**Background**

Robots that carry a welding gun, clinching tong or riveting frame seldom meet the sheet exactly where it lies. When the tool closes, its fixed jaw bends the sheet or strains the robot. Integrators need a passive one-axis compliance slide between robot and tool. It lets the tool float while it closes, then brings it back to a firm home position. We are a specialist maker of robot accessories and sell through dealers, whose customers fit and service the unit themselves with ordinary tools and spares. It is a middle-priced product: cost matters, but less than a stopped line. We have a general machine shop and the usual suppliers of castings, forgings, sheet parts, mouldings, treatments and standard components.

**Goals**

- Float 5 mm in one direction from home, with a 25 kg tool.
- Hold that tool at home in any attitude, with 0.5 g of robot acceleration on top.
- At that setting, with the travel level, need no more than 900 N at full travel.
- Let the user reduce the force from outside for lighter tools.
- Return to the same home position within 0.1 mm, landing with less than 1.5 kN.

**Constraints**

- 300 units a year.
- Robot side: ISO 9409-1-80-6-M8.
- Tool side: four M8 screws on 92 x 124 mm, 92 along the travel. The tool has a keyway across the travel, 16 wide, 110 long and 5.5 deep, 17 mm from the pattern's middle toward the float direction.
- Robot face to tool face: 85 mm at most.
- Plan: 190 mm along the travel, movement included, by 165 mm.
- Mass: 8 kg at most.
- End stops bear 3.5 kN, with the tool's force entering at its mounting face.
- The tool may be thrown sideways at 2 g, with its centre 100 mm above that face.
- No air or electric supply.
- Dry, dusty workshop inside a robot fence; one stroke per joint, two shifts.

# The design

**What the tool asks of 5 mm**

The tool weighs 245 N. I allow about 4 kg for the moving half of the slide, so 285 N has to stay at home. With the travel vertical and 0.5 g on top, that takes 285 x 1.5 = 428 N. The force at full travel may be 900 N, so the rate can be at most (900 - 428) / 5 = 94 N/mm.

The guide has the harder task. Thrown sideways at 2 g, the tool pushes with 500 N at 100 mm above its face. That is about 130 mm above the guide's raceways, or 65 N m of roll. Overtravel is worse: the tool pushes at its face, while stop and springs answer low down. Pitching therefore decides the guide.

**One rail, upside down**

I first consider two 16 mm shafts in ball bushings. In a block 100 mm long, the bushings' centres are about 64 mm apart. The overtravel moment, 260 N m as worked out below, puts 2 kN on each bushing, and such a bushing bears about 1.2 kN at rest. A profiled ball guide does better. A size 20 carriage bears about 200 N m in pitch, which is too little; a size 25 bears about 330. Two carriages would add margin, but they take 188 mm of the 190 and leave no room at the ends for springs and stops. So it is one size 25 carriage with light preload.

The rail goes on the moving top plate and the carriage stands still in a carrier block, so the grease point doesn't travel. The guide is 36 mm high. Laid between flat faces, it would make the unit 86 mm high. I sink the rail 3 mm into the plate and cut a channel 6 mm deep in the block, which brings robot face to tool face down to 77 mm. The rear flanks of slot and channel also align rail and carriage; the play is in front.

**Springs beside the guide, stops almost in line with them**

A single spring on the middle line would have to go under or behind the carriage, and there is no height or length for that. Two die springs lie beside it, 88 mm apart, in pockets in the block. I choose size 16 x 8 x 45 at 35 N/mm, so 70 N/mm for the pair. Pressed in by 6.5 mm they give 455 N at home, and 805 N after 5 mm. They are then compressed by 11.5 mm, 26% of their free length. Dealers can order them by size and rate.

Each spring sits on the collar of a guide screw M8 x 1 in a bracket that hangs from the top plate. One turn of both changes the force by 70 N. Backed off 6.5 turns, the springs are slack; there are 2 turns in reserve the other way, for 595 N at home. A lock nut outside holds the setting.

At home, two legs on the top plate meet two hard buttons in the block. The buttons are only 2 mm lower than the spring axes, so the preload closes through block and legs and hardly loads the guide. At the other end the bracket's cross bar meets one hard post on the middle line, which gives no yaw.

With 3.5 kN on the post and 805 N in the springs, the guide sees 3.5 kN x 61.5 mm + 0.805 kN x 55.5 mm = 260 N m. That is inside its 330.

The same forces pry at the bracket: 3.5 kN x 47.5 mm + 0.805 kN x 41.5 mm = 200 N m. With one M6 screw of class 12.9 in each ear, only 6.5 mm from the heel, each would have to hold 15 kN, more than the 14 kN or so that it is tightened to. So each ear gets a foot with a second screw 21 mm from the heel. That one takes about 4.5 kN and the joint stays shut.

**Coming home without a hammer blow**

On the way home the springs give back 630 N x 5 mm = 3.2 J, and 29 kg would arrive at almost 0.5 m/s. A rubber buffer would soften that, but the springs would then hold the tool against rubber and home would creep. I keep the hard stops and add a bought hydraulic shock absorber M10 x 1, rated at 10 J with 8 mm of stroke. It stands in a lug on the block and follows a pin under the top plate over the whole travel. At home 0.5 mm of its stroke is left, so the buttons fix the position and not the absorber. At the highest spring setting, with the tool's weight helping, it has to take 5.3 J.

I estimate at most 1.25 kN of braking force. On the pin, 17.5 mm below the plate, that makes 225 MPa; alloy steel tempered to 30 HRC endures more than twice that in pulsating bending. The lug is pulled at every stroke, so its root has a 3 mm radius on that side.

**Plate, bar and what each has to stand**

At 300 a year no mould or die pays, so everything we make is cut from plate, bar or strip.

- Top plate and base plate are milled from C45, with both faces ground. Users bolt tools on and off, and steel threads stand that.
- The carrier block is milled from 7075-T6 and hard anodised. In steel it would weigh about 1.2 kg more. Aluminium needs hard seats, so there is a spring-steel pad under the carriage and a shim under each spring.
- Bracket, legs and striker pin are 42CrMo4 bought at 30 HRC, which is machined as it comes. A leg with half the stop force sees about 200 MPa below its foot.
- The three stops are turned from hexagon bar in 16MnCr5, with faces hardened and ground. The post, 23 mm high, sets the 5 mm of travel.
- Of the steel pieces that we make, the outer ones are nickel plated and the hidden ones blackened.

The guide comes with its return caps, wipers and a lubrication plate; an angled grease nipple is bought separately and points to the front. One wiper runs over a rail screw's hole, so brass caps close the screw holes flush.

No cable or hose belongs to the slide. The top plate has two M6 holes on its middle line that can take clamps for the tool's cables, and the base plate has an M5 hole for an earth strap from the tool, to lead stray welding current past the balls.

**Fitting it together, and to the robot**

The robot's six screws lie on an 80 mm circle, right under the block, where no key reaches them. So the base plate is an adapter that goes on the robot first. The complete slide then follows onto two dowels, one of them 10 mm off the middle, so it fits one way only. Its four M8 screws drop through large holes in the top plate, which stand over them at home.

In the shop, the top plate gets its rail, bracket, guide screws and springs. The block gets its stops, shims, pad, carriage and absorber. With the guide screws backed off, the block is pushed onto the rail with nothing to hold against the springs. The legs close the end, the striker pin drops in from above, and the springs and absorber are set. The key goes on last and shuts the pin in.

**Against the brief**

- Travel 5 mm: met, by the post's height: 28 mm between block and bracket, less 23.
- 25 kg held at home with 0.5 g: met, 455 / 285 leaves 0.6 g. Spring tolerance is taken out with the guide screws.
- 900 N at full travel: met, 805 N, or 840 N if the spring rate is 10% high and home is set to 455 N again. With both reserve turns in it would be 945 N, so that setting is for hard-driven robots only.
- Adjustable from outside: met, from slack to 595 N at home.
- Home within 0.1 mm: to be tested.
- Landing under 1.5 kN: to be tested; I expect 0.5 to 1.1 kN.
- Interfaces: met. The robot side has six M8 on 80 mm, a 50 mm ring and an 8 mm pin; the tool side has four M8 on 92 x 124 mm, with the key 17 mm from their middle. The key stands 5 mm proud, for the tool's 5.5 mm keyway.
- Height 85 mm: met, 77 mm.
- Plan 190 x 165 mm: met, 168.5 x 149 mm with the movement; 175 mm long with the guide screws backed right off.
- Mass 8 kg: about 7 kg by estimate, to be weighed.
- Stops at 3.5 kN: not shown. Even for force at the tool face, the guide's static moment leaves a safety of only about 1.25, and makers ask for 2 or more under knocks. Before release the guide's maker has to confirm this load, or a longer carriage has to go in.
- Sideways 2 g: met. 65 N m is a small part of the carriage's roll rating, which is 300 N m or more in size 25.
- No supply: met.
- Fitting and service with ordinary tools: met. Hexagon keys, screwdrivers, spanners of 7, 8, 10 and 13 mm, a grease gun, and a drill and mallet for the rail's caps do it, and springs, guide and absorber are bought parts.
- Two-shift life: to be tested.
- Price: not costed.

There are weak spots. If the tool pushes 100 mm above its face, the guide reaches its static moment at about 2 kN, so the manual has to limit that. Rail and springs are uncovered: the wipers keep dust out of the carriage, but spatter can land on the rail, for which a cover has still to be drawn, and fingers can be pinched, which the robot's fence has to prevent. The lock nuts have only 1 mm of wall at their flats; their tightening torque has to be worked out for that, or the flats set wider.

design.py (build123d, millimetres) builds the pieces and their assembly, and ends with product, the parts list, where each made piece names the folder of its shop programs. Its other words: bodies: what moves as one, the first standing still; joins: how the copies of a body hold; joints: a tree, each at 0 in the pose drawn; stops: copies that meet at the end of a range; followers: pushed along until they touch; springs: their two ends; order: each copy with the way it comes from, and how far; show: about six seconds of the product at work; stands: false if it is held, hung or bolted down; mounted: what a wall, door or bench holds; carries: the load of its use; yearly: how many are made in a year; spec: the ratings, loads, sizes and flows of such a product; tools: tool points with their payload.

FILE: design.py
"""Spring-loaded compliance slide. It sits between a robot's flange and a welding gun or clinching tong, and lets the tool float along +X."""

from math import cos, radians, sin, sqrt, tan
from typing import NamedTuple

from build123d import *


class Metric(NamedTuple):
    """A thread, with the hole and the counterbore for its ISO 4762 screw."""

    d: float
    pitch: float
    clear: float = 0
    sink: float = 0
    head_d: float = 0
    socket: float = 0

    @property
    def core(self):
        return round(self.d - self.pitch, 1)


M3 = Metric(3, 0.5, 3.2, head_d=5.6)
M4 = Metric(4, 0.7)
M5 = Metric(5, 0.8)
M6 = Metric(6, 1, 6.6, 11, 10, 5)
M8 = Metric(8, 1.25, 9, 15, 13, 6)
M6_FINE = Metric(6, 0.75, 6.2, socket=3)
M8_FINE = Metric(8, 1)
M10_FINE = Metric(10, 1)
M16_FINE = Metric(16, 1.5)

# Common to the milled pieces
corner = 3  # upright corners, 45 degrees
edge = 0.5  # edges and lead-ins, 45 degrees
small_edge = 0.3  # lead-ins of slots and pockets
wide_lead = 1  # mouths of the counterbores
drill_angle = 140
drill_past = 2  # full drill diameter beyond a tap or reamer
ream_stock = 0.2  # on the diameter
dowel_d, dowel_length = 5, 12  # tolerance m6
relief_r = 0.5  # root of a thread relief
pin_press = 0.02
press_d, press_depth = dowel_d - pin_press, dowel_length / 2  # the hole that holds it
slip_d, slip_depth = dowel_d + 0.05, dowel_length / 2 + 1  # the hole that it locates

stroke = 5

# Linear guide, size 25, upside down: the rail moves, the carriage stands still
rail_width, rail_height = 23, 20
rail_foot = 4.5
rail_neck, rail_neck_from, rail_neck_to = 17, 8, 11.5
rail_crown_from, rail_crown_to = 14.5, 17
raceway_r = 4
rail_relief_width, rail_relief_depth = 8, 0.5
rail_pitch, rail_hole_d, rail_sink_depth = 60, 7, 9  # as ISO 12090-1 size 25
rail_cap_thick = 2.5  # brass, flush with the crown, so that the wipers cross no hole
guide_height = 36
guide_play = 0.04
carriage_length, carriage_width, carriage_height = 68, 48, 30
carriage_pitch, carriage_thread_depth = 35, 9
cap_length, cap_inset = 11, 0.3
oiler_thick = 5  # lubrication plate, on the right end only
wiper_thick, wiper_inset = 2, 0.5
port_height, side_port_d, side_port_depth = 8, 6, 3
wiper_screw_y, wiper_screw_z, wiper_thread_depth = 18, 19, 9
nipple_af, nipple_hex, nipple_reach, nipple_angle = 8, 2, 5.5, 67.5
nipple_head_d, nipple_neck_d, nipple_nose, nipple_ball_d = 6.5, 4.5, 10, 2.5
nipple_thread, port_depth, grease_way_d = 6, 6, 2

# Die springs, size 16 x 8, painted yellow; they are ordered by size and rate, since the makers' colours differ
spring_size, spring_d, spring_bore, spring_y = 16, 15.5, 8, 44
spring_wire_radial, spring_wire_axial, spring_wire_r = 3.75, 2, 0.7
spring_coils = 11.5  # working coils, 3 apart, between two closed ones
spring_free, spring_rate = 45, 35  # mm and N/mm
spring_preload, spring_reserve = 6.5, 2  # as set, and how much further it may go: 455 and 595 N at home, 805 and 945 N at the travel stop
shim_d, shim_bore, shim_thick = 17.2, 7.5, 1

# Carrier block
block_length, block_width, block_height = 100, 134, 20.5
nose_length, nose_width = 3, 80
channel_width, channel_depth = carriage_width + 1, 6  # the rear flank is the carriage's datum, the play is in front
pad_width, pad_thick = carriage_width - 1, 1.5
block_screw_x, block_screw_y, block_sink_depth = 27.5, 47, 12
block_dowel_y, block_dowel_shift = 57, 10  # the rear one stands off the middle, so that the slide goes on one way only
carriage_sink_depth = 7
pocket_d = 17.6
spring_z = 10.5
lug_length, lug_width, lug_height, lug_y = 13, 16, 18, 33  # behind the carriage, for the shock absorber
lug_root_r = 3  # on the side that the shock absorber pulls at every stroke

# Stops: two hexagon buttons at home, one hexagon post at the stroke's end
stop_y, stop_z = 49, 8.5
stop_af, stop_face_d, stop_height, stop_crown = 10, 9.4, 4, 30
stop_stud = 10
post_z, post_af, post_face_d, post_stud = 4.5, 7, 5, 9
stud_spare = 1.5  # thread left beyond a stud

# Shock absorber M10 x 1: it brakes the whole way home, against a pin that hangs from the top plate
absorber_y, absorber_rise = 32, 11  # its axis, above the block's top
absorber_length, absorber_stroke, absorber_spare = 56, 8, 0.5  # spare: of its stroke at home, where the stops take over
absorber_slot_width, absorber_slot_depth = 1.5, 2
plunger_d, plunger_length, plunger_play, button_d, button_length = 3.2, 16, 0.1, 6, 3
absorber_nut_af, absorber_nut_height = 13, 3  # the absorber's own slim nut: its spanner passes between top plate and rear spring
striker_d, striker_play, striker_length = 10, 0.03, 32
striker_head_d, striker_head_height, striker_sink_d, striker_sink_depth = 12, 2, 12.5, 2.2  # the key shuts it in

# Base plate
base_length, base_thick = block_length + nose_length, 11
flange_pcd, flange_holes, flange_recess_d, flange_pin_d = 80, 6, 50, 8  # ISO 9409-1-80-6-M8
spigot_height, spigot_play, flange_pin_length = 5, 0.02, 14  # ring and pin stand equally far into the robot's flange
ring_seat_d, ring_press, ring_shank, ring_bore = 44, 0.05, 8, 36
flange_sink_depth = 5.5  # for low-head screws DIN 7984
earth_y = -38  # M5 for an earth strap
earth_depth = 8

# Top plate
plate_length, plate_width, plate_thick = 160, 149, 17
plate_x = -14.5  # its middle, from the carriage's middle, at home
rail_slot_width, rail_slot_depth = rail_width + 0.2, 3  # the rear flank is the rail's datum, the play is in front
tool_screw_x, tool_screw_y, tool_screw_lead = 46, 62, 1.5
spare_hole_x = 69  # two M6 on the middle line, for the tool's cable clamps
plate_sink_depth, blind_thread_depth = 10, 9.5
leg_pocket_depth, foot_pocket_r, foot_pocket_play = 2, 3.5, 0.3
ear_pocket_depth, ear_relief_d, ear_relief_inset = 3, 6, 2  # its left wall is the bracket's datum, and takes the thrust

# Key, section 16 x 10 as DIN 6885
key_x = 17
key_width, key_length, key_height, key_proud = 16, 108, 10, 5
key_play, key_end_play = 0.07, 0.3  # before plating
key_screw_ys = (-43, -19, 19, 43)
key_sink_depth = 6.3

# Spring bracket
bracket_x = -70
bracket_thick, bracket_width, bracket_height = 13, 110, 50.5
bracket_corner = 1.5
window_width, window_depth, window_r, window_bevel = 74, 26.5, 5, 5.5
sill_hole_d = 8
sill_hole_depth = 10  # blind: the bar is solid where the travel stop strikes it
bracket_screw_y = 43
bracket_thread_depth = 14
ear_foot_reach, ear_foot_thick, ear_foot_r = 15, 7, 2  # each ear has a foot toward the block, against the prying of springs and travel stop
ear_foot_screw_x, ear_foot_sink_depth = 14.5, 3
collar_sink_d, collar_sink_depth = 16, 7.5  # the spring guide backs off into it until the spring is slack

# Stop leg
leg_width, leg_height, leg_thick = 12, 47, 11.5
foot_length, foot_thick, foot_r, leg_corner = 24, 12, 3.5, 1
leg_screw_x = -16  # from its outer face
leg_dowel_x = -6

# Spring guide: an adjusting screw M8 x 1 whose collar presses the spring, 70 N a turn for the pair, and whose hard nose runs inside it
collar_d, collar_thick = 15, 1.5
guide_socket_af, guide_socket_depth, guide_pilot_d = 4, 3.5, 4.1
guide_nose_d, guide_tip_gap = 7, 0.5
lock_nut_d, lock_nut_height, lock_nut_r = 12, 7, 1.5
lock_nut_af = 10

# Screw lengths
key_screw_length, plate_screw_length, rail_screw_length, carriage_screw_length, block_screw_length = 12, 16, 18, 16, 18
foot_screw_length, wiper_screw_length, oiler_screw_length = 12, 20, 25

# Worked out
block_z = spigot_height + base_thick
channel_y, channel_z = (carriage_width - channel_width) / 2, block_z + block_height - channel_depth
rail_slot_y = (rail_width - rail_slot_width) / 2
carriage_z = channel_z + pad_thick
rail_z = carriage_z + guide_height
plate_z = rail_z - rail_slot_depth
tool_face_z = plate_z + plate_thick
keyway_depth = key_height - key_proud
spring_axis_z = block_z + spring_z
bracket_z = plate_z + ear_pocket_depth
bracket_spring_z = spring_axis_z - bracket_z
bracket_face_x = plate_x + bracket_x + bracket_thick / 2
bracket_back_x = bracket_face_x - bracket_thick
ear_width, ear_y = (bracket_width - window_width) / 2, (bracket_width + window_width) / 4
ear_pocket_length, ear_pocket_width = bracket_thick + ear_foot_reach + foot_pocket_play, ear_width + foot_pocket_play
spring_fitted = spring_free - spring_preload
collar_x = bracket_face_x - collar_sink_depth + spring_preload
spring_x = collar_x + collar_thick
pocket_floor_x = spring_x + spring_fitted + shim_thick
pocket_depth = pocket_floor_x + block_length / 2
guide_nose_length = spring_fitted - spring_reserve - stroke - guide_tip_gap
guide_thread_length = collar_x - bracket_back_x + lock_nut_height
absorber_z = block_z + block_height + absorber_rise
plunger_x = plate_x + key_x - (striker_d - striker_play) / 2
absorber_x = plunger_x - button_length - absorber_spare
striker_z = tool_face_z - keyway_depth - striker_sink_depth
plug_length = wiper_thick + port_depth
post_height = -block_length / 2 - bracket_face_x - stroke
leg_x = plate_x + plate_length / 2
leg_pocket_length, leg_pocket_width = foot_length + edge, leg_width + foot_pocket_play
cap_x = carriage_length / 2 + cap_length
left_end_x, right_end_x = -cap_x - wiper_thick, cap_x + oiler_thick + wiper_thick

# Hole patterns, each in its own piece's coordinates
SIDES = (-1, 1)
block_screws = [(i * block_screw_x, j * block_screw_y) for j in SIDES for i in SIDES]
block_dowels = [(0, -block_dowel_y), (block_dowel_shift, block_dowel_y)]
carriage_screws = [(i * carriage_pitch / 2, j * carriage_pitch / 2) for j in SIDES for i in SIDES]
flange_screws = [(flange_pcd / 2 * cos(a), flange_pcd / 2 * sin(a)) for a in (radians((k + 0.5) * 360 / flange_holes) for k in range(flange_holes))]
wiper_screws = [(j * wiper_screw_y, wiper_screw_z) for j in SIDES]
rail_screws = [(k * rail_pitch, 0) for k in (-1, 0, 1)]
blind_rail_screws = rail_screws[::2]
middle_holes = [(k * spare_hole_x, 0) for k in (-1, 0, 1)]
striker_hole = (key_x, absorber_y)
absorber_hole = (absorber_y, block_height + absorber_rise)
flange_pin = (flange_pcd / 2, 0)
key_screws = [(key_x, y) for y in key_screw_ys]
tool_screws = [(i * tool_screw_x, j * tool_screw_y) for j in SIDES for i in SIDES]
*tapped_ports, plain_port = [(x - plate_x, y) for x, y in block_screws]
spring_pockets = [(j * spring_y, spring_z) for j in SIDES]
stop_holes = [(j * stop_y, stop_z) for j in SIDES]
guide_holes = [(j * spring_y, bracket_spring_z) for j in SIDES]
ear_screws = [(0, j * bracket_screw_y) for j in SIDES]
ear_foot_screws = [(ear_foot_screw_x, j * ear_y) for j in SIDES]
bracket_screws = [(bracket_x, y) for _, y in ear_screws]
foot_screws = [(bracket_x + x, y) for x, y in ear_foot_screws]
ear_pockets = [(bracket_x - bracket_thick / 2 + ear_pocket_length / 2, j * ear_y) for j in SIDES]
ear_reliefs = [(x + i * (ear_pocket_length / 2 - ear_relief_inset), y + j * (ear_pocket_width / 2 - ear_relief_inset)) for x, y in ear_pockets for j in SIDES for i in SIDES]
leg_screws = [(plate_length / 2 + leg_screw_x, j * stop_y) for j in SIDES]
leg_dowels = [(plate_length / 2 + leg_dowel_x, j * stop_y) for j in SIDES]

UP = (Align.CENTER, Align.CENTER, Align.MIN)
DOWN = (Align.CENTER, Align.CENTER, Align.MAX)


def on(points, z, way=1):
    """Places on a level face at z that looks up (1) or down (-1)."""
    return Locations(*[Plane((x, y, z), z_dir=(0, 0, way)) for x, y in points])


def on_end(points, x, way):
    """Places (y, z) on an end face at x that looks to the right (1) or left (-1)."""
    return Locations(*[Plane((x, y, z), z_dir=(way, 0, 0)) for y, z in points])


def drill_point(d):
    return d / 2 / tan(radians(drill_angle / 2))


def thread_relief(thread):
    """Diameter and width of the relief at a male thread's shoulder."""
    return round(thread.d - 1.6 * thread.pitch, 1), 2 * thread.pitch


def bore(d, depth, lead=0):
    """A plain hole with its lead-in, at the current places."""
    Cylinder(d / 2, depth, align=DOWN, mode=Mode.SUBTRACT)
    if lead:
        Cone(d / 2, d / 2 + lead, lead, align=DOWN, mode=Mode.SUBTRACT)


def drilled(d, depth):
    bore(d, depth)
    with Locations((0, 0, -depth)):
        Cone(0, d / 2, drill_point(d), align=DOWN, mode=Mode.SUBTRACT)


def tapped(thread, depth):
    drilled(thread.core, depth + drill_past)
    bore(thread.d, depth, edge)


def dowel_hole(d, depth):
    drilled(dowel_d - ream_stock, depth + drill_past)
    bore(d, depth, edge)


def counterbored(thread, sink_depth, through, lead=edge):
    bore(thread.clear, through)
    bore(thread.sink, sink_depth, lead)


def top_edges(part):
    return part.faces().sort_by(Axis.Z)[-1].outer_wire().edges()


def bottom_edges(part):
    return part.faces().sort_by(Axis.Z)[0].outer_wire().edges()


def make_base_plate():
    with BuildPart() as base:
        with BuildSketch() as outline:
            with Locations((nose_length / 2, 0)):
                Rectangle(base_length, block_width)
            chamfer(outline.vertices(), corner)
        extrude(amount=base_thick)
        chamfer(top_edges(base) + bottom_edges(base), edge)
        # Adapter to the robot's flange ISO 9409-1-80-6-M8: seats for the centring ring and the pin, and six screws
        for place, d in (((0, 0), ring_seat_d), (flange_pin, flange_pin_d - pin_press)):
            with on([place], 0, -1):
                bore(d, base_thick, edge)
        with on(flange_screws, base_thick):
            counterbored(M8, flange_sink_depth, base_thick)
        with on(block_screws, base_thick):
            bore(M8.d, base_thick, edge)
        with on(block_dowels, base_thick):
            dowel_hole(press_d, press_depth)
        with on_end([(earth_y, base_thick / 2)], block_length / 2 + nose_length, 1):
            tapped(M5, earth_depth)
    return base.part


def make_centring_ring():
    """The spigot 50 h7 for the recess of a flange ISO 9409-1-80-6-M8; its shoulder, at z = 0, lies on the base plate."""
    spigot_r, shank_r, bore_r = (flange_recess_d - spigot_play) / 2, (ring_seat_d + ring_press) / 2, ring_bore / 2
    with BuildPart() as ring:
        with BuildSketch(Plane.XZ):
            with BuildLine():
                Polyline((bore_r, -spigot_height), (spigot_r - edge, -spigot_height), (spigot_r, -spigot_height + edge), (spigot_r, 0),
                         (shank_r, 0), (shank_r, ring_shank - edge), (shank_r - edge, ring_shank), (bore_r, ring_shank), close=True)
            make_face()
        revolve(axis=Axis.Z)
    return ring.part


def make_carrier_block():
    with BuildPart() as block:
        with BuildSketch() as outline:
            Rectangle(block_length, block_width)
            chamfer(outline.vertices(), corner)
            # The nose lengthens the channel between the stop legs
            with Locations((block_length / 2, 0)):
                Rectangle(nose_length, nose_width, align=(Align.MIN, Align.CENTER))
        extrude(amount=block_height)
        with Locations((0, channel_y, block_height)):
            Box(2 * block_length, channel_width, channel_depth, align=DOWN, mode=Mode.SUBTRACT)
        chamfer(block.edges().filter_by(Axis.X).group_by(Axis.Z)[-1].sort_by_distance((0, channel_y, block_height))[:2], edge)
        with Locations(((lug_length - block_length) / 2, lug_y, block_height)):
            Box(lug_length, lug_width, lug_height, align=UP)
        fillet(block.edges().filter_by(Axis.Y).sort_by_distance((lug_length - block_length / 2, lug_y, block_height))[0], lug_root_r)
        with on_end([absorber_hole], -block_length / 2, -1):
            bore(M10_FINE.d, lug_length, edge)
        with on(block_screws, block_height):
            counterbored(M8, block_sink_depth, block_height, wide_lead)
        with on(carriage_screws, 0, -1):
            counterbored(M6, carriage_sink_depth, block_height)
        with on(block_dowels, 0, -1):
            dowel_hole(slip_d, slip_depth)
        with on_end(spring_pockets, -block_length / 2, -1):
            bore(pocket_d, pocket_depth, small_edge)
        with on_end([(0, post_z)], -block_length / 2, -1):
            tapped(M4, post_stud + stud_spare)
        with on_end(stop_holes, block_length / 2, 1):
            tapped(M5, stop_stud + stud_spare)
    return block.part


def make_top_plate():
    with BuildPart() as plate:
        with BuildSketch() as outline:
            Rectangle(plate_length, plate_width)
            chamfer(outline.vertices(), corner)
        extrude(amount=plate_thick)
        chamfer(top_edges(plate), edge)
        # Underside: the rail's slot, and a pocket for the foot of each leg and each ear
        with Locations((0, rail_slot_y)):
            Box(plate_length, rail_slot_width, rail_slot_depth, align=UP, mode=Mode.SUBTRACT)
        with BuildSketch():
            with Locations(*[(plate_length / 2, j * stop_y) for j in SIDES]):
                RectangleRounded(2 * leg_pocket_length, leg_pocket_width, foot_pocket_r)
        extrude(amount=leg_pocket_depth, mode=Mode.SUBTRACT)
        with BuildSketch():
            with Locations(*ear_pockets):
                RectangleRounded(ear_pocket_length, ear_pocket_width, foot_pocket_r)
        extrude(amount=ear_pocket_depth, mode=Mode.SUBTRACT)
        chamfer(plate.edges().group_by(Axis.Z)[0], small_edge)
        with on(ear_reliefs, 0, -1):
            bore(ear_relief_d, ear_pocket_depth)
        with on(foot_screws, ear_pocket_depth, -1):
            tapped(M6, blind_thread_depth)
        with on(blind_rail_screws, rail_slot_depth, -1):
            tapped(M6, blind_thread_depth)
        with on(leg_dowels, leg_pocket_depth, -1):
            dowel_hole(press_d, press_depth)
        # Tool face: keyway 16 H7, four M8, and four large holes that also let the block's screws through
        with BuildSketch(Plane.XY.offset(plate_thick)):
            with Locations((key_x, 0)):
                SlotOverall(key_length, key_width, rotation=90)
        extrude(amount=-keyway_depth, mode=Mode.SUBTRACT)
        chamfer(plate.faces().sort_by(Axis.Z)[-1].inner_wires()[0].edges(), small_edge)
        with on(key_screws, plate_thick - keyway_depth):
            bore(M6.d, plate_thick, edge)
        with on(tool_screws, plate_thick):
            bore(M8.d, plate_thick, tool_screw_lead)
        with on([*tapped_ports, plain_port], plate_thick):
            bore(M16_FINE.d, plate_thick, edge)
        with on([striker_hole], plate_thick - keyway_depth):
            bore(striker_sink_d, striker_sink_depth)
            with Locations((0, 0, -striker_sink_depth)):
                bore(striker_d, plate_thick, edge)
        with on(middle_holes, plate_thick):
            bore(M6.d, plate_thick, edge)
        with on(bracket_screws + leg_screws, plate_thick):
            counterbored(M6, plate_sink_depth, plate_thick, wide_lead)
    return plate.part


def make_key():
    with BuildPart() as key:
        with BuildSketch():
            SlotOverall(key_length - key_end_play, key_width - key_play, rotation=90)
        extrude(amount=key_height)
        chamfer(top_edges(key) + bottom_edges(key), edge)
        with on([(0, y) for y in key_screw_ys], key_height):
            counterbored(M6, key_sink_depth, key_height, 0)
    return key.part


def make_spring_bracket():
    """Its origin is midway between the ears, on the face that lies against the top plate."""
    with BuildPart() as bracket:
        with BuildSketch(Plane.XZ) as side:
            Rectangle(bracket_thick, bracket_height, align=(Align.CENTER, Align.MAX))
            Rectangle(bracket_thick / 2 + ear_foot_reach, ear_foot_thick, align=(Align.MIN, Align.MAX))
            fillet(side.vertices().sort_by_distance((bracket_thick / 2, -ear_foot_thick, 0))[0], ear_foot_r)
        extrude(amount=bracket_width / 2, both=True)
        chamfer(bracket.edges().filter_by(Axis.X).group_by(Axis.Z)[0], bracket_corner)
        with BuildSketch(Plane.YZ):
            RectangleRounded(window_width, 2 * window_depth, window_r)
        extrude(amount=bracket_thick + ear_foot_reach, both=True, mode=Mode.SUBTRACT)
        # The window's sill falls away at 45 degrees toward the carriage
        with BuildSketch(Plane((bracket_thick / 2, 0, -window_depth - window_bevel), x_dir=(0, 1, 0), z_dir=(1, 0, -1))):
            RectangleRounded(window_width, 3 * window_r, window_r, align=(Align.CENTER, Align.MIN))
        extrude(amount=bracket_thick, both=True, mode=Mode.SUBTRACT)
        with on(ear_screws, 0):
            tapped(M6, bracket_thread_depth)
        with on(ear_foot_screws, -ear_foot_thick, -1):
            counterbored(M6, ear_foot_sink_depth, ear_foot_thick, 0)
        with on([(0, 0)], -window_depth):
            drilled(sill_hole_d, sill_hole_depth)
        with on_end(guide_holes, bracket_thick / 2, 1):
            bore(collar_sink_d, collar_sink_depth, small_edge)
        with on_end(guide_holes, -bracket_thick / 2, -1):
            bore(M8_FINE.d, bracket_thick, edge)
    return bracket.part


def make_stop_leg():
    """Its origin is the middle of the top edge of its outer face."""
    with BuildPart() as leg:
        with BuildSketch(Plane.XZ) as outline:
            Rectangle(leg_thick, leg_height, align=(Align.MAX, Align.MAX))
            Rectangle(foot_length, foot_thick, align=(Align.MAX, Align.MAX))
            fillet(outline.vertices().sort_by_distance((-leg_thick, -foot_thick, 0))[0], foot_r)
        extrude(amount=leg_width / 2, both=True)
        chamfer(leg.edges().filter_by(Axis.Z).group_by(Axis.X)[0], corner)
        chamfer(leg.edges().filter_by(Axis.X).group_by(Axis.Z)[0], leg_corner)
        with on([(leg_screw_x, 0)], 0):
            bore(M6.d, foot_thick + foot_r, edge)
        with on([(leg_dowel_x, 0)], 0):
            dowel_hole(slip_d, slip_depth)
    return leg.part


def stud(thread, length):
    """The half section of a threaded stud below z = 0, from its relief to its tip."""
    relief_d, relief_width = thread_relief(thread)
    r, root = thread.d / 2, relief_d / 2
    return [(root, 0), (root, -relief_width), (r, -relief_width - (r - root)), (r, -length + (r - root)), (root, -length)]


def round_relief(section, thread):
    fillet(section.vertices().sort_by_distance((thread_relief(thread)[0] / 2, 0, 0))[0], relief_r)


def make_spring_guide():
    """The collar's back is at z = 0; the thread points to -Z."""
    collar_r, nose_r, tip = collar_d / 2, guide_nose_d / 2, collar_thick + guide_nose_length
    with BuildPart() as guide:
        with BuildSketch(Plane.XZ) as section:
            with BuildLine():
                Polyline((0, tip), (nose_r - edge, tip), (nose_r, tip - edge), (nose_r, collar_thick), (collar_r, collar_thick), (collar_r, 0),
                         *stud(M8_FINE, guide_thread_length), (0, -guide_thread_length), close=True)
            make_face()
            round_relief(section, M8_FINE)
            fillet(section.vertices().sort_by_distance((nose_r, collar_thick, 0))[0], relief_r)
        revolve(axis=Axis.Z)
        with BuildSketch(Plane.XY.offset(-guide_thread_length)):
            RegularPolygon(guide_socket_af / 2, 6, major_radius=False)
        extrude(amount=guide_socket_depth, mode=Mode.SUBTRACT)
        with on([(0, 0)], -guide_thread_length, -1):
            drilled(guide_pilot_d, guide_socket_depth + edge)
    return guide.part


def make_lock_nut():
    """A round nut with two flats; it bears at z = 0."""
    with BuildPart() as nut:
        Cylinder(lock_nut_d / 2, lock_nut_height, align=UP)
        fillet(top_edges(nut), lock_nut_r)
        Box(lock_nut_af, 2 * lock_nut_d, lock_nut_height, align=UP, mode=Mode.INTERSECT)
        with on([(0, 0)], lock_nut_height):
            bore(M8_FINE.d, lock_nut_height)
    return nut.part


def make_striker_pin():
    """Its head bears at z = 0."""
    with BuildPart() as pin:
        Cylinder((striker_d - striker_play) / 2, striker_length, align=DOWN)
        chamfer(bottom_edges(pin), wide_lead)
        Cylinder(striker_head_d / 2, striker_head_height, align=UP)
        chamfer(top_edges(pin), edge)
    return pin.part


def hexagon_stop(af, face_d, height, thread, stud_length):
    """A stop turned from hexagon bar: the shoulder is at z = 0, the hard face at z = height."""
    face_r, outer_r = face_d / 2, af / sqrt(3) + edge
    with BuildPart() as stop:
        with BuildSketch(Plane.XZ) as section:
            with BuildLine():
                Polyline((0, height), (face_r, height), (outer_r, height - (outer_r - face_r) * tan(radians(stop_crown))), (outer_r, 0),
                         *stud(thread, stud_length), (0, -stud_length), close=True)
            make_face()
            round_relief(section, thread)
        revolve(axis=Axis.Z)
        with BuildSketch():
            RegularPolygon(af / 2, 6, major_radius=False)
        extrude(amount=height + stud_length, both=True, mode=Mode.INTERSECT)
    return stop.part


def make_home_stop():
    return hexagon_stop(stop_af, stop_face_d, stop_height, M5, stop_stud)


def make_travel_stop():
    return hexagon_stop(post_af, post_face_d, post_height, M4, post_stud)


def make_spring_shim():
    # A hard seat for the spring on the aluminium of the pocket's floor
    with BuildPart() as shim:
        with BuildSketch():
            Circle(shim_d / 2)
            Circle(shim_bore / 2, mode=Mode.SUBTRACT)
        extrude(amount=shim_thick)
    return shim.part


def make_carriage_pad():
    # A hard seat for the carriage on the aluminium; its thickness sets the slide's height
    with BuildPart() as pad:
        with BuildSketch():
            RectangleRounded(carriage_length, pad_width, corner)
            with Locations(*carriage_screws):
                Circle(M6.clear / 2, mode=Mode.SUBTRACT)
        extrude(amount=pad_thick)
    return pad.part


def make_die_spring():
    """Flat wire, ends closed and ground, at its fitted length."""
    coil_r, closed = (spring_d - spring_wire_radial) / 2, spring_wire_axial + 0.1
    working = spring_fitted - 2 * closed
    with BuildPart() as spring:
        for start, height, turns, wound in ((0, closed, 1, 0), (closed, working, spring_coils, 1), (closed + working, closed, 1, 1 + spring_coils)):
            angle = 360 * (wound % 1)
            with BuildSketch(Plane.XZ.rotated((0, 0, angle))):
                with Locations((coil_r, start)):
                    RectangleRounded(spring_wire_radial, spring_wire_axial, spring_wire_r)
            sweep(path=Edge.make_helix(height / turns, height, coil_r, center=(0, 0, start)).rotate(Axis.Z, angle), is_frenet=True)
        Box(2 * spring_d, 2 * spring_d, spring_fitted, align=UP, mode=Mode.INTERSECT)
    return spring.part


def rail_section(play=0):
    """The rail's end view: its foot at 0, its crown hanging down."""
    foot, neck = rail_width / 2, rail_neck / 2
    with BuildSketch() as section:
        with BuildLine():
            Polyline((0, 0), (foot, 0), (foot, -rail_foot), (neck, -rail_neck_from), (neck, -rail_neck_to))
            RadiusArc((neck, -rail_neck_to), (foot, -rail_crown_from), -raceway_r)
            Line((foot, -rail_crown_from), (foot, -rail_crown_to))
            RadiusArc((foot, -rail_crown_to), (neck, -rail_height), -raceway_r)
            Line((neck, -rail_height), (0, -rail_height))
            mirror(about=Plane.YZ)
        make_face()
        if play:
            offset(amount=play, kind=Kind.INTERSECTION)
    return section.sketch


def make_rail():
    with BuildPart() as rail:
        extrude(Plane.YZ * rail_section(), amount=plate_length / 2, both=True)
        chamfer(rail.edges().filter_by(Axis.X).group_by(Axis.Z)[-1], edge)
        Box(plate_length, rail_relief_width, rail_relief_depth, align=DOWN, mode=Mode.SUBTRACT)
        with on(rail_screws, -rail_height, -1):
            bore(rail_hole_d, rail_height)
            bore(M6.sink, rail_sink_depth)
    return rail.part


def make_rail_cap():
    with BuildPart() as cap:
        Cylinder(M6.sink / 2, rail_cap_thick, align=UP)
        chamfer(top_edges(cap), small_edge)
    return cap.part


def make_shock_absorber():
    """Its front is at z = 0; the thread runs over its whole length, and its rear end is slotted."""
    with BuildPart() as absorber:
        Cylinder(M10_FINE.d / 2, absorber_length, align=DOWN)
        chamfer(top_edges(absorber) + bottom_edges(absorber), edge)
        with on([(0, 0)], 0):
            bore(plunger_d + plunger_play, plunger_length)
        with Locations((0, 0, -absorber_length)):
            Box(M10_FINE.d, absorber_slot_width, absorber_slot_depth, align=UP, mode=Mode.SUBTRACT)
    return absorber.part


def make_absorber_plunger():
    """Its steel button's face is at z = 0."""
    with BuildPart() as plunger:
        Cylinder(button_d / 2, button_length, align=DOWN)
        chamfer(top_edges(plunger), small_edge)
        Cylinder(plunger_d / 2, button_length + plunger_length, align=DOWN)
    return plunger.part


def make_absorber_nut():
    """It bears at z = 0."""
    with BuildPart() as nut:
        with BuildSketch():
            RegularPolygon(absorber_nut_af / 2, 6, major_radius=False)
            Circle(M10_FINE.d / 2, mode=Mode.SUBTRACT)
        extrude(amount=absorber_nut_height)
    return nut.part


def saddle(start, length, inset, play):
    """A length of the carriage's U section, along X; its mounting face is at z = 0."""
    with BuildPart() as u:
        with BuildSketch(Plane.YZ.offset(start)) as outline:
            with Locations((0, carriage_height / 2)):
                Rectangle(carriage_width - 2 * inset, carriage_height - 2 * inset)
            chamfer(outline.vertices(), edge)
        extrude(amount=length)
        extrude(Plane((start, 0, guide_height), x_dir=(0, 1, 0), z_dir=(1, 0, 0)) * rail_section(play), amount=length, dir=(1, 0, 0), mode=Mode.SUBTRACT)
    return u.part


def make_carriage():
    with BuildPart() as carriage:
        add(saddle(-carriage_length / 2, carriage_length, 0, guide_play))
        with on(carriage_screws, 0, -1):
            bore(M6.d, carriage_thread_depth)
        for way in SIDES:
            with on_end(wiper_screws, way * carriage_length / 2, way):
                bore(M3.d, wiper_thread_depth)
    return carriage.part


def end_plate(length, inset, play):
    """A plate on the carriage's end, from x = 0, with the holes for its two screws."""
    with BuildPart() as plate:
        add(saddle(0, length, inset, play))
        with on_end(wiper_screws, length, 1):
            bore(M3.clear, length)
    return plate.part


def make_return_cap():
    with BuildPart() as cap:
        add(end_plate(cap_length, cap_inset, edge))
        with on_end([(0, port_height)], cap_length, 1):
            bore(M6_FINE.d, port_depth)
        with Locations(*[Plane((cap_length / 2, j * (carriage_width / 2 - cap_inset), port_height), z_dir=(0, j, 0)) for j in SIDES]):
            bore(side_port_d, side_port_depth, edge)
    return cap.part


def make_lubrication_plate():
    with BuildPart() as oiler:
        add(end_plate(oiler_thick, cap_inset, edge))
        with on_end([(0, port_height)], oiler_thick, 1):
            bore(M6_FINE.d, oiler_thick)
    return oiler.part


def make_wiper():
    with BuildPart() as wiper:
        add(end_plate(wiper_thick, wiper_inset, guide_play))
        with on_end([(0, port_height)], wiper_thick, 1):
            bore(M6_FINE.clear, wiper_thick)
    return wiper.part


def make_grease_nipple():
    """Cone head as DIN 71412, angled; its thread points to -Z."""
    head_r, neck_r, body_r = nipple_head_d / 2, nipple_neck_d / 2, nipple_af / 2 - 0.1
    bent = Plane((0, 0, nipple_reach), x_dir=(1, 0, 0), z_dir=(0, -sin(radians(nipple_angle)), cos(radians(nipple_angle))))
    with BuildPart() as nipple:
        Cylinder(M6_FINE.d / 2, nipple_thread, align=DOWN)
        with BuildSketch():
            RegularPolygon(nipple_af / 2, 6, major_radius=False)
        extrude(amount=nipple_hex)
        Cylinder(body_r, nipple_reach + body_r, align=UP)
        fillet(top_edges(nipple), body_r - 1)
        with BuildSketch(Plane(bent.origin, x_dir=bent.x_dir, z_dir=-bent.y_dir)):
            with BuildLine():
                Polyline((0, 0), (head_r, 0), (head_r, nipple_nose - 6), (neck_r, nipple_nose - 4.5), (neck_r, nipple_nose - 3.5), (head_r, nipple_nose - 2.5))
                RadiusArc((head_r, nipple_nose - 2.5), (neck_r, nipple_nose), -head_r)
                Polyline((neck_r, nipple_nose), (nipple_ball_d / 2, nipple_nose), (nipple_ball_d / 2, nipple_nose - 1))
                RadiusArc((nipple_ball_d / 2, nipple_nose - 1), (0, nipple_nose - 0.3), -1.5)
                Line((0, nipple_nose - 0.3), (0, 0))
            make_face()
        revolve(axis=Axis(bent.origin, bent.z_dir))
        with on([(0, 0)], -nipple_thread, -1):
            bore(grease_way_d, nipple_thread + nipple_reach)
    return nipple.part


def hexagon_socket(af, z, depth):
    with BuildSketch(Plane.XY.offset(z)) as socket:
        RegularPolygon(af / 2, 6, major_radius=False)
    extrude(socket.sketch, amount=-depth, mode=Mode.SUBTRACT)


def make_cap_screw(thread, length):
    """ISO 4762"""
    with BuildPart() as screw:
        Cylinder(thread.head_d / 2, thread.d, align=UP)
        Cylinder(thread.d / 2, length, align=DOWN)
        chamfer(top_edges(screw) + bottom_edges(screw), edge)
        hexagon_socket(thread.socket, thread.d, 0.55 * thread.d)
    return screw.part


def make_pan_screw(length):
    """ISO 7045 M3"""
    head_height, cross_length, cross_width, cross_depth = 2.4, 3, 0.7, 1.4
    with BuildPart() as screw:
        Cylinder(M3.head_d / 2, head_height, align=UP)
        fillet(top_edges(screw), head_height / 2)
        Cylinder(M3.d / 2, length, align=DOWN)
        with Locations((0, 0, head_height)):
            for turn in (0, 90):
                Box(cross_length, cross_width, cross_depth, rotation=(0, 0, turn), align=DOWN, mode=Mode.SUBTRACT)
    return screw.part


def make_port_plug():
    # Shuts the left grease port, and seats on its floor
    with BuildPart() as plug:
        Cylinder(M6_FINE.d / 2, plug_length, align=DOWN)
        chamfer(bottom_edges(plug), edge)
        hexagon_socket(M6_FINE.socket, 0, M6_FINE.socket)
    return plug.part


def make_dowel(d, length):
    """ISO 8734"""
    with BuildPart() as dowel:
        Cylinder(d / 2, length, align=UP)
        chamfer(dowel.edges().filter_by(GeomType.CIRCLE), edge)
    return dowel.part

if __name__ == "__main__":
    UPSIDE_DOWN, TURNED, TO_RIGHT, TO_LEFT = (180, 0, 0), (0, 0, 180), (0, 90, 0), (0, -90, 0)
    stop_leg, home_stop, spring_guide, spring_shim, die_spring = make_stop_leg(), make_home_stop(), make_spring_guide(), make_spring_shim(), make_die_spring()
    return_cap, wiper, dowel = make_return_cap(), make_wiper(), make_dowel(dowel_d, dowel_length)
    lock_nut, rail_cap, foot_screw = make_lock_nut(), make_rail_cap(), make_cap_screw(M6, foot_screw_length)
    wiper_screw, oiler_screw = make_pan_screw(wiper_screw_length), make_pan_screw(oiler_screw_length)
    key_screw, plate_screw = make_cap_screw(M6, key_screw_length), make_cap_screw(M6, plate_screw_length)
    rail_screw, carriage_screw, block_screw = make_cap_screw(M6, rail_screw_length), make_cap_screw(M6, carriage_screw_length), make_cap_screw(M8, block_screw_length)
    assembly = Compound(children=[
        Location((0, 0, spigot_height)) * make_base_plate(),  # Base plate-1
        Location((0, 0, spigot_height)) * make_centring_ring(),  # Centring ring-1
        Location((*flange_pin, 0)) * make_dowel(flange_pin_d, flange_pin_length),  # Flange pin-1
        Location((0, 0, block_z)) * make_carrier_block(),  # Carrier block-1
        *[Location((x, y, block_z - press_depth)) * dowel for x, y in block_dowels],  # Base dowel
        *[Location((x, y, block_z + block_height - block_sink_depth)) * block_screw for x, y in block_screws],  # Block screw
        *[Location((block_length / 2, j * stop_y, block_z + stop_z), TO_RIGHT) * home_stop for j in SIDES],  # Home stop
        Location((-block_length / 2, 0, block_z + post_z), (0, -90, 90)) * make_travel_stop(),  # Travel stop-1
        Location((absorber_x, absorber_y, absorber_z), TO_RIGHT) * make_shock_absorber(),  # Shock absorber-1
        Location((plunger_x, absorber_y, absorber_z), TO_RIGHT) * make_absorber_plunger(),  # Absorber plunger-1
        Location((-block_length / 2, absorber_y, absorber_z), TO_LEFT) * make_absorber_nut(),  # Absorber nut-1
        *[Location((pocket_floor_x, j * spring_y, spring_axis_z), TO_LEFT) * spring_shim for j in SIDES],  # Spring shim
        *[Location((spring_x, j * spring_y, spring_axis_z), TO_RIGHT) * die_spring for j in SIDES],  # Die spring
        Location((0, 0, channel_z)) * make_carriage_pad(),  # Carriage pad-1
        Location((0, 0, carriage_z)) * make_carriage(),  # Carriage-1
        Location((carriage_length / 2, 0, carriage_z)) * return_cap,  # Return cap-1
        Location((-carriage_length / 2, 0, carriage_z), TURNED) * return_cap,  # Return cap-2
        Location((cap_x, 0, carriage_z)) * make_lubrication_plate(),  # Lubrication plate-1
        Location((cap_x + oiler_thick, 0, carriage_z)) * wiper,  # Wiper-1
        Location((-cap_x, 0, carriage_z), TURNED) * wiper,  # Wiper-2
        *[Location((right_end_x, y, carriage_z + z), TO_RIGHT) * oiler_screw for y, z in wiper_screws],  # Long wiper screw
        *[Location((left_end_x, y, carriage_z + z), TO_LEFT) * wiper_screw for y, z in wiper_screws],  # Wiper screw
        Location((right_end_x, 0, carriage_z + port_height), TO_RIGHT) * make_grease_nipple(),  # Grease nipple-1
        Location((left_end_x, 0, carriage_z + port_height), TO_LEFT) * make_port_plug(),  # Port plug-1
        *[Location((x, y, block_z + carriage_sink_depth), UPSIDE_DOWN) * carriage_screw for x, y in carriage_screws],  # Carriage screw
        Location((plate_x, 0, plate_z)) * make_top_plate(),  # Top plate-1
        Location((plate_x, 0, rail_z)) * make_rail(),  # Rail-1
        *[Location((plate_x + x, y, rail_z - rail_height + rail_sink_depth), UPSIDE_DOWN) * rail_screw for x, y in rail_screws],  # Rail screw
        *[Location((plate_x + x, y, rail_z - rail_height)) * rail_cap for x, y in rail_screws],  # Rail cap
        Location((plate_x + bracket_x, 0, bracket_z)) * make_spring_bracket(),  # Spring bracket-1
        *[Location((plate_x + x, y, bracket_z - ear_foot_thick + ear_foot_sink_depth), UPSIDE_DOWN) * foot_screw for x, y in foot_screws],  # Foot screw
        *[Location((leg_x, j * stop_y, plate_z + leg_pocket_depth)) * stop_leg for j in SIDES],  # Stop leg
        *[Location((plate_x + x, y, plate_z + leg_pocket_depth + press_depth), UPSIDE_DOWN) * dowel for x, y in leg_dowels],  # Plate dowel
        *[Location((plate_x + x, y, tool_face_z - plate_sink_depth)) * plate_screw for x, y in bracket_screws + leg_screws],  # Plate screw
        *[Location((collar_x, j * spring_y, spring_axis_z), TO_RIGHT) * spring_guide for j in SIDES],  # Spring guide
        *[Location((bracket_back_x, j * spring_y, spring_axis_z), TO_LEFT) * lock_nut for j in SIDES],  # Lock nut
        Location((plate_x + key_x, absorber_y, striker_z)) * make_striker_pin(),  # Striker pin-1
        Location((plate_x + key_x, 0, tool_face_z - keyway_depth)) * make_key(),  # Key-1
        *[Location((plate_x + x, y, tool_face_z + key_proud - key_sink_depth)) * key_screw for x, y in key_screws],  # Key screw
    ])


def copies(piece, count):
    return [f"{piece}-{k + 1}" for k in range(count)]


def thread(size, start, end, male=False):
    return {"male": male, "d": size.d, "pitch": size.pitch, "from": list(start), "to": list(end)}


NICKEL = "#a89c90 steel"
GUIDE = f"linear ball guide size 25, one carriage, light preload, rail {plate_length} long with three holes {rail_pitch} apart"
ABSORBER = f"miniature hydraulic shock absorber M10 x 1, self-compensating, stroke {absorber_stroke}, 10 J a stroke, for 40 to 500 kg of effective mass"
# Tool and slide weigh 285 N. As set, the springs keep them home in any attitude with 0.6 g to spare; screwed in by the reserve, at 2 g. They are backed off for a lighter tool.
payload_kg = 25
knock_newtons = 3500  # what the stops bear if the tool overtravels; the shock absorber sets it down at home with 500 to 1100
absorber_newtons = 1250  # the most that it brakes with
spring_ends = [([pocket_floor_x - shim_thick, j * spring_y, spring_axis_z], [spring_x, j * spring_y, spring_axis_z]) for j in SIDES]
carriage_unit = ["Carriage-1", *copies("Return cap", 2), "Lubrication plate-1", *copies("Wiper", 2),
                 *copies("Wiper screw", 2), *copies("Long wiper screw", 2), "Port plug-1"]

# The slide is passive: it has no motor, sensor, board or cable. The tool's closing force moves it, and the springs bring it home.
# Its springs and stops are open, and can pinch: it works inside a robot's fence.
product = {
    "name": "Spring-loaded compliance slide",
    "yearly": 300,
    "pieces": {
        "Base plate": {"folder": "base_plate", "material": "steel C45", "finish": NICKEL},
        "Centring ring": {"folder": "centring_ring", "material": "steel C45", "finish": "blackened steel"},
        "Carrier block": {"folder": "carrier_block", "material": "aluminium 7075-T6", "finish": "#8c8156 anodised aluminium"},
        "Top plate": {"folder": "top_plate", "material": "steel C45", "finish": NICKEL},
        "Key": {"folder": "key", "material": "steel C45", "finish": NICKEL},
        "Spring bracket": {"folder": "spring_bracket", "material": "alloy steel 42CrMo4", "finish": NICKEL,
                           "threads": [thread(M8_FINE, (-bracket_thick / 2, j * spring_y, bracket_spring_z), (bracket_thick / 2 - collar_sink_depth, j * spring_y, bracket_spring_z)) for j in SIDES]},
        "Stop leg": {"folder": "stop_leg", "material": "alloy steel 42CrMo4", "finish": NICKEL},
        "Spring guide": {"folder": "spring_guide", "material": "steel C45", "finish": "nickel",
                         "threads": [thread(M8_FINE, (0, 0, 0), (0, 0, -guide_thread_length), male=True)]},
        "Lock nut": {"folder": "lock_nut", "material": "steel C45", "finish": "nickel", "threads": [thread(M8_FINE, (0, 0, 0), (0, 0, lock_nut_height))]},
        "Striker pin": {"folder": "striker_pin", "material": "alloy steel 42CrMo4", "finish": "blackened steel"},
        "Home stop": {"folder": "home_stop", "material": "case-hardening steel 16MnCr5", "finish": NICKEL, "threads": [thread(M5, (0, 0, 0), (0, 0, -stop_stud), male=True)]},
        "Travel stop": {"folder": "travel_stop", "material": "case-hardening steel 16MnCr5", "finish": "blackened steel", "threads": [thread(M4, (0, 0, 0), (0, 0, -post_stud), male=True)]},
        "Spring shim": {"folder": "spring_shim", "material": "spring steel", "finish": "blackened steel"},
        "Carriage pad": {"folder": "carriage_pad", "material": "spring steel", "finish": "blackened steel"},
        "Die spring": {"bought": f"die spring {spring_size} x {spring_bore} x {spring_free}, medium load, free length {spring_free}, {spring_rate} N/mm", "material": "spring steel", "finish": "#c2ae45 paint", "grams": 26},
        "Shock absorber": {"bought": ABSORBER, "material": "steel C45", "finish": "blackened steel", "grams": 26,
                           "threads": [thread(M10_FINE, (0, 0, 0), (0, 0, -absorber_length), male=True)]},
        "Absorber plunger": {"bought": ABSORBER, "material": "stainless steel 420", "finish": "steel", "grams": 2},
        "Absorber nut": {"bought": f"lock nut M10 x 1 for a miniature shock absorber, {absorber_nut_af} across flats", "material": "free-cutting steel 11SMnPb30", "finish": "zinc steel", "grams": 1.6,
                         "threads": [thread(M10_FINE, (0, 0, 0), (0, 0, absorber_nut_height))]},
        "Rail cap": {"bought": "brass cap C6 for the screw holes of a size 25 rail", "material": "brass C360", "finish": "brass", "grams": 2},
        "Rail": {"bought": GUIDE, "material": "bearing steel 100Cr6", "finish": "steel", "grams": 480},
        "Carriage": {"bought": GUIDE, "material": "bearing steel 100Cr6", "finish": "#5f5b52 steel", "grams": 520,
                     "threads": [thread(M6, (x, y, 0), (x, y, carriage_thread_depth)) for x, y in carriage_screws]
                     + [thread(M3, (i * carriage_length / 2, y, z), (i * (carriage_length / 2 - wiper_thread_depth), y, z)) for i in SIDES for y, z in wiper_screws]},
        "Return cap": {"bought": GUIDE, "material": "acetal (POM)", "finish": "black plastic", "grams": 14,
                       "threads": [thread(M6_FINE, (cap_length, 0, port_height), (cap_length - port_depth, 0, port_height))]},
        "Lubrication plate": {"bought": GUIDE, "material": "acetal (POM)", "finish": "black plastic", "grams": 7,
                              "threads": [thread(M6_FINE, (oiler_thick, 0, port_height), (0, 0, port_height))]},
        "Wiper": {"bought": GUIDE, "material": "rubber NBR", "finish": "#8a6414 rubber", "grams": 4},
        "Wiper screw": {"bought": GUIDE, "material": "bolt steel 23MnB4", "finish": "steel", "grams": 1.3,
                        "threads": [thread(M3, (0, 0, 0), (0, 0, -wiper_screw_length), male=True)]},
        "Long wiper screw": {"bought": GUIDE, "material": "bolt steel 23MnB4", "finish": "steel", "grams": 1.5,
                             "threads": [thread(M3, (0, 0, 0), (0, 0, -oiler_screw_length), male=True)]},
        "Grease nipple": {"bought": "grease nipple M6 x 0.75, 67.5 degrees", "material": "free-cutting steel 11SMnPb30", "finish": "nickel", "grams": 8,
                          "threads": [thread(M6_FINE, (0, 0, 0), (0, 0, -nipple_thread), male=True)]},
        "Port plug": {"bought": GUIDE, "material": "free-cutting steel 11SMnPb30", "finish": "blackened steel", "grams": 1,
                      "threads": [thread(M6_FINE, (0, 0, 0), (0, 0, -plug_length), male=True)]},
        "Block screw": {"bought": f"ISO4762 M8x{block_screw_length}", "finish": NICKEL},
        "Carriage screw": {"bought": f"ISO4762 M6x{carriage_screw_length}"},
        "Rail screw": {"bought": f"ISO4762 M6x{rail_screw_length}"},
        "Plate screw": {"bought": f"ISO4762 M6x{plate_screw_length}", "finish": "zinc steel"},  # class 12.9 with zinc flake, since they take the knock
        "Foot screw": {"bought": f"ISO4762 M6x{foot_screw_length}", "finish": "zinc steel"},  # likewise class 12.9
        "Key screw": {"bought": f"ISO4762 M6x{key_screw_length}", "finish": NICKEL},
        # The dowels are hardened, as ISO 8734, which has the same sizes
        "Base dowel": {"bought": f"ISO2338 {dowel_d}x{dowel_length}"},
        "Plate dowel": {"bought": f"ISO2338 {dowel_d}x{dowel_length}"},
        "Flange pin": {"bought": f"ISO2338 {flange_pin_d}x{flange_pin_length}"},
    },
    "bodies": {
        "base": ["Base plate-1", "Carrier block-1", *carriage_unit],
        "slide": ["Top plate-1", "Rail-1", "Spring bracket-1", "Key-1", "Striker pin-1", *copies("Stop leg", 2), *copies("Spring guide", 2), *copies("Lock nut", 2),
                  *copies("Rail screw", 3), *copies("Rail cap", 3), *copies("Plate screw", 4), *copies("Foot screw", 2), *copies("Plate dowel", 2), *copies("Key screw", 4)],
        "plunger": ["Absorber plunger-1"],
    },
    "joins": [
        *([part, "Base plate-1", "press"] for part in ["Centring ring-1", "Flange pin-1", *copies("Base dowel", 2)]),
        *([pin, "Top plate-1", "press"] for pin in copies("Plate dowel", 2)),
        *([cap, "Rail-1", "press"] for cap in copies("Rail cap", 3)),
        *([stop, "Carrier block-1", "glue"] for stop in [*copies("Home stop", 2), "Travel stop-1"]),
    ],
    "joints": [{"name": "float", "type": "slide", "on": "base", "moves": "slide", "at": [0, 0, rail_z - rail_crown_from], "axis": [1, 0, 0], "range": [0, stroke]},
               {"name": "plunger", "type": "slide", "on": "base", "moves": "plunger", "at": [absorber_x, absorber_y, absorber_z], "axis": [1, 0, 0],
                "range": [0, absorber_stroke - absorber_spare]}],
    "followers": [{"joint": "plunger", "between": ["Absorber plunger-1", "Striker pin-1"], "toward": 1}],
    "stops": [*({"joint": "float", "at": 0, "between": [leg, stop]} for leg, stop in zip(copies("Stop leg", 2), copies("Home stop", 2))),
              {"joint": "float", "at": stroke, "between": ["Spring bracket-1", "Travel stop-1"]}],
    "springs": [{"copy": spring, "from": ["base", seat], "to": ["slide", face]} for spring, (seat, face) in zip(copies("Die spring", 2), spring_ends)],
    "tools": [{"on": "Top plate-1", "at": [plate_x + key_x, 0, tool_face_z], "payload_kg": payload_kg}],
    "order": [
        {"put": ["Base plate-1"]},
        {"put": ["Centring ring-1", "Flange pin-1"], "from": [0, 0, -1], "travel": 20},
        {"put": copies("Base dowel", 2), "from": [0, 0, 1], "travel": 20},
        {"group": "slide", "steps": [
            {"put": ["Top plate-1"]},
            {"put": copies("Plate dowel", 2), "from": [0, 0, -1], "travel": 20},
            {"put": ["Rail-1"], "from": [0, 0, -1], "travel": 20},
            {"put": copies("Rail screw", 3), "from": [0, 0, -1], "travel": 35},
            {"put": copies("Rail cap", 3), "from": [0, 0, -1], "travel": 10},
            {"put": ["Spring bracket-1"], "from": [0, 0, -1], "travel": 35},
            {"put": ["Plate screw-1", "Plate screw-2"], "from": [0, 0, 1], "travel": 35},
            {"put": copies("Foot screw", 2), "from": [0, 0, -1], "travel": 60},
            # The guides are screwed in from the inner side until their collars lie on the recesses' floors, and carry the springs
            {"put": copies("Spring guide", 2), "from": [1, 0, 0], "travel": 30},
            {"put": copies("Die spring", 2), "from": [1, 0, 0], "travel": 40},
            {"group": "carrier", "steps": [
                {"put": ["Carrier block-1"]},
                {"put": copies("Home stop", 2), "from": [1, 0, 0], "travel": 20},
                {"put": ["Travel stop-1"], "from": [-1, 0, 0], "travel": 20},
                {"put": copies("Spring shim", 2), "from": [-1, 0, 0], "travel": 20},
                {"put": ["Carriage pad-1"], "from": [0, 0, 1], "travel": 30},
                {"group": "carriage", "steps": [
                    {"put": carriage_unit},
                    {"put": ["Grease nipple-1"], "from": [1, 0, 0], "travel": 15},
                ]},
                {"put": ["@carriage"], "from": [0, 0, 1], "travel": 30},
                {"put": copies("Carriage screw", 4), "from": [0, 0, -1], "travel": 30},
                {"put": ["Shock absorber-1", "Absorber plunger-1"], "from": [-1, 0, 0], "travel": 55},
                {"put": ["Absorber nut-1"], "from": [-1, 0, 0], "travel": 20},
            ]},
            # With their guides backed off the springs are slack at home, so that nothing has to be held against them; they are drawn as set
            {"put": ["@carrier"], "from": [1, 0, 0], "travel": 145},
            {"put": copies("Stop leg", 2), "path": [[0, 0, -10], [40, 0, 0]]},
            {"put": ["Plate screw-3", "Plate screw-4"], "from": [0, 0, 1], "travel": 35},
            # The shock absorber stands back by its stroke until the pin is in; then it and the spring guides are set, and locked
            {"put": ["Striker pin-1"], "from": [0, 0, 1], "travel": 45},
            {"put": copies("Lock nut", 2), "from": [-1, 0, 0], "travel": 15},
        ]},
        # At the robot the base plate is bolted on first, as an adapter; the slide follows, and its screws go in through the top plate's large holes
        {"put": ["@slide"], "from": [0, 0, 1], "travel": 20},
        {"put": copies("Block screw", 4), "from": [0, 0, 1], "travel": 80},
        {"put": ["Key-1"], "from": [0, 0, 1], "travel": 15},
        {"put": copies("Key screw", 4), "from": [0, 0, 1], "travel": 25},
    ],
    "show": [{"move": {"float": stroke}, "seconds": 1}, {"move": {"float": stroke}, "seconds": 0.6}, {"move": {"float": 0}, "seconds": 0.8}, {"move": {"float": 0}, "seconds": 0.6},
             {"move": {"float": stroke}, "seconds": 1}, {"move": {"float": stroke}, "seconds": 0.6}, {"move": {"float": 0}, "seconds": 0.8}],
    "carries": [{"on": ["Top plate-1"], "newtons": payload_kg * 10}],
    "stands": False,
    "mounted": ["Base plate-1"],
    "spec": {
        "grams": 7000,
        "size": [leg_x - bracket_back_x + lock_nut_height, plate_width, tool_face_z + key_proud],
        "mates": [["Base plate-1", f"PCD {flange_pcd}"]],
        # The knock on the stops, the shock absorber's push, and the payload thrown sideways at 2 g, 100 above the tool face
        "loads": [{"joint": "float", "newtons": knock_newtons},
                  {"on": "Striker pin-1", "newtons": absorber_newtons, "way": [1, 0, 0], "at": [plunger_x, absorber_y, absorber_z]},
                  {"on": "Top plate-1", "newtons": payload_kg * 20, "way": [0, 1, 0], "at": [plate_x + key_x, 0, tool_face_z + 100]}],
    },
}
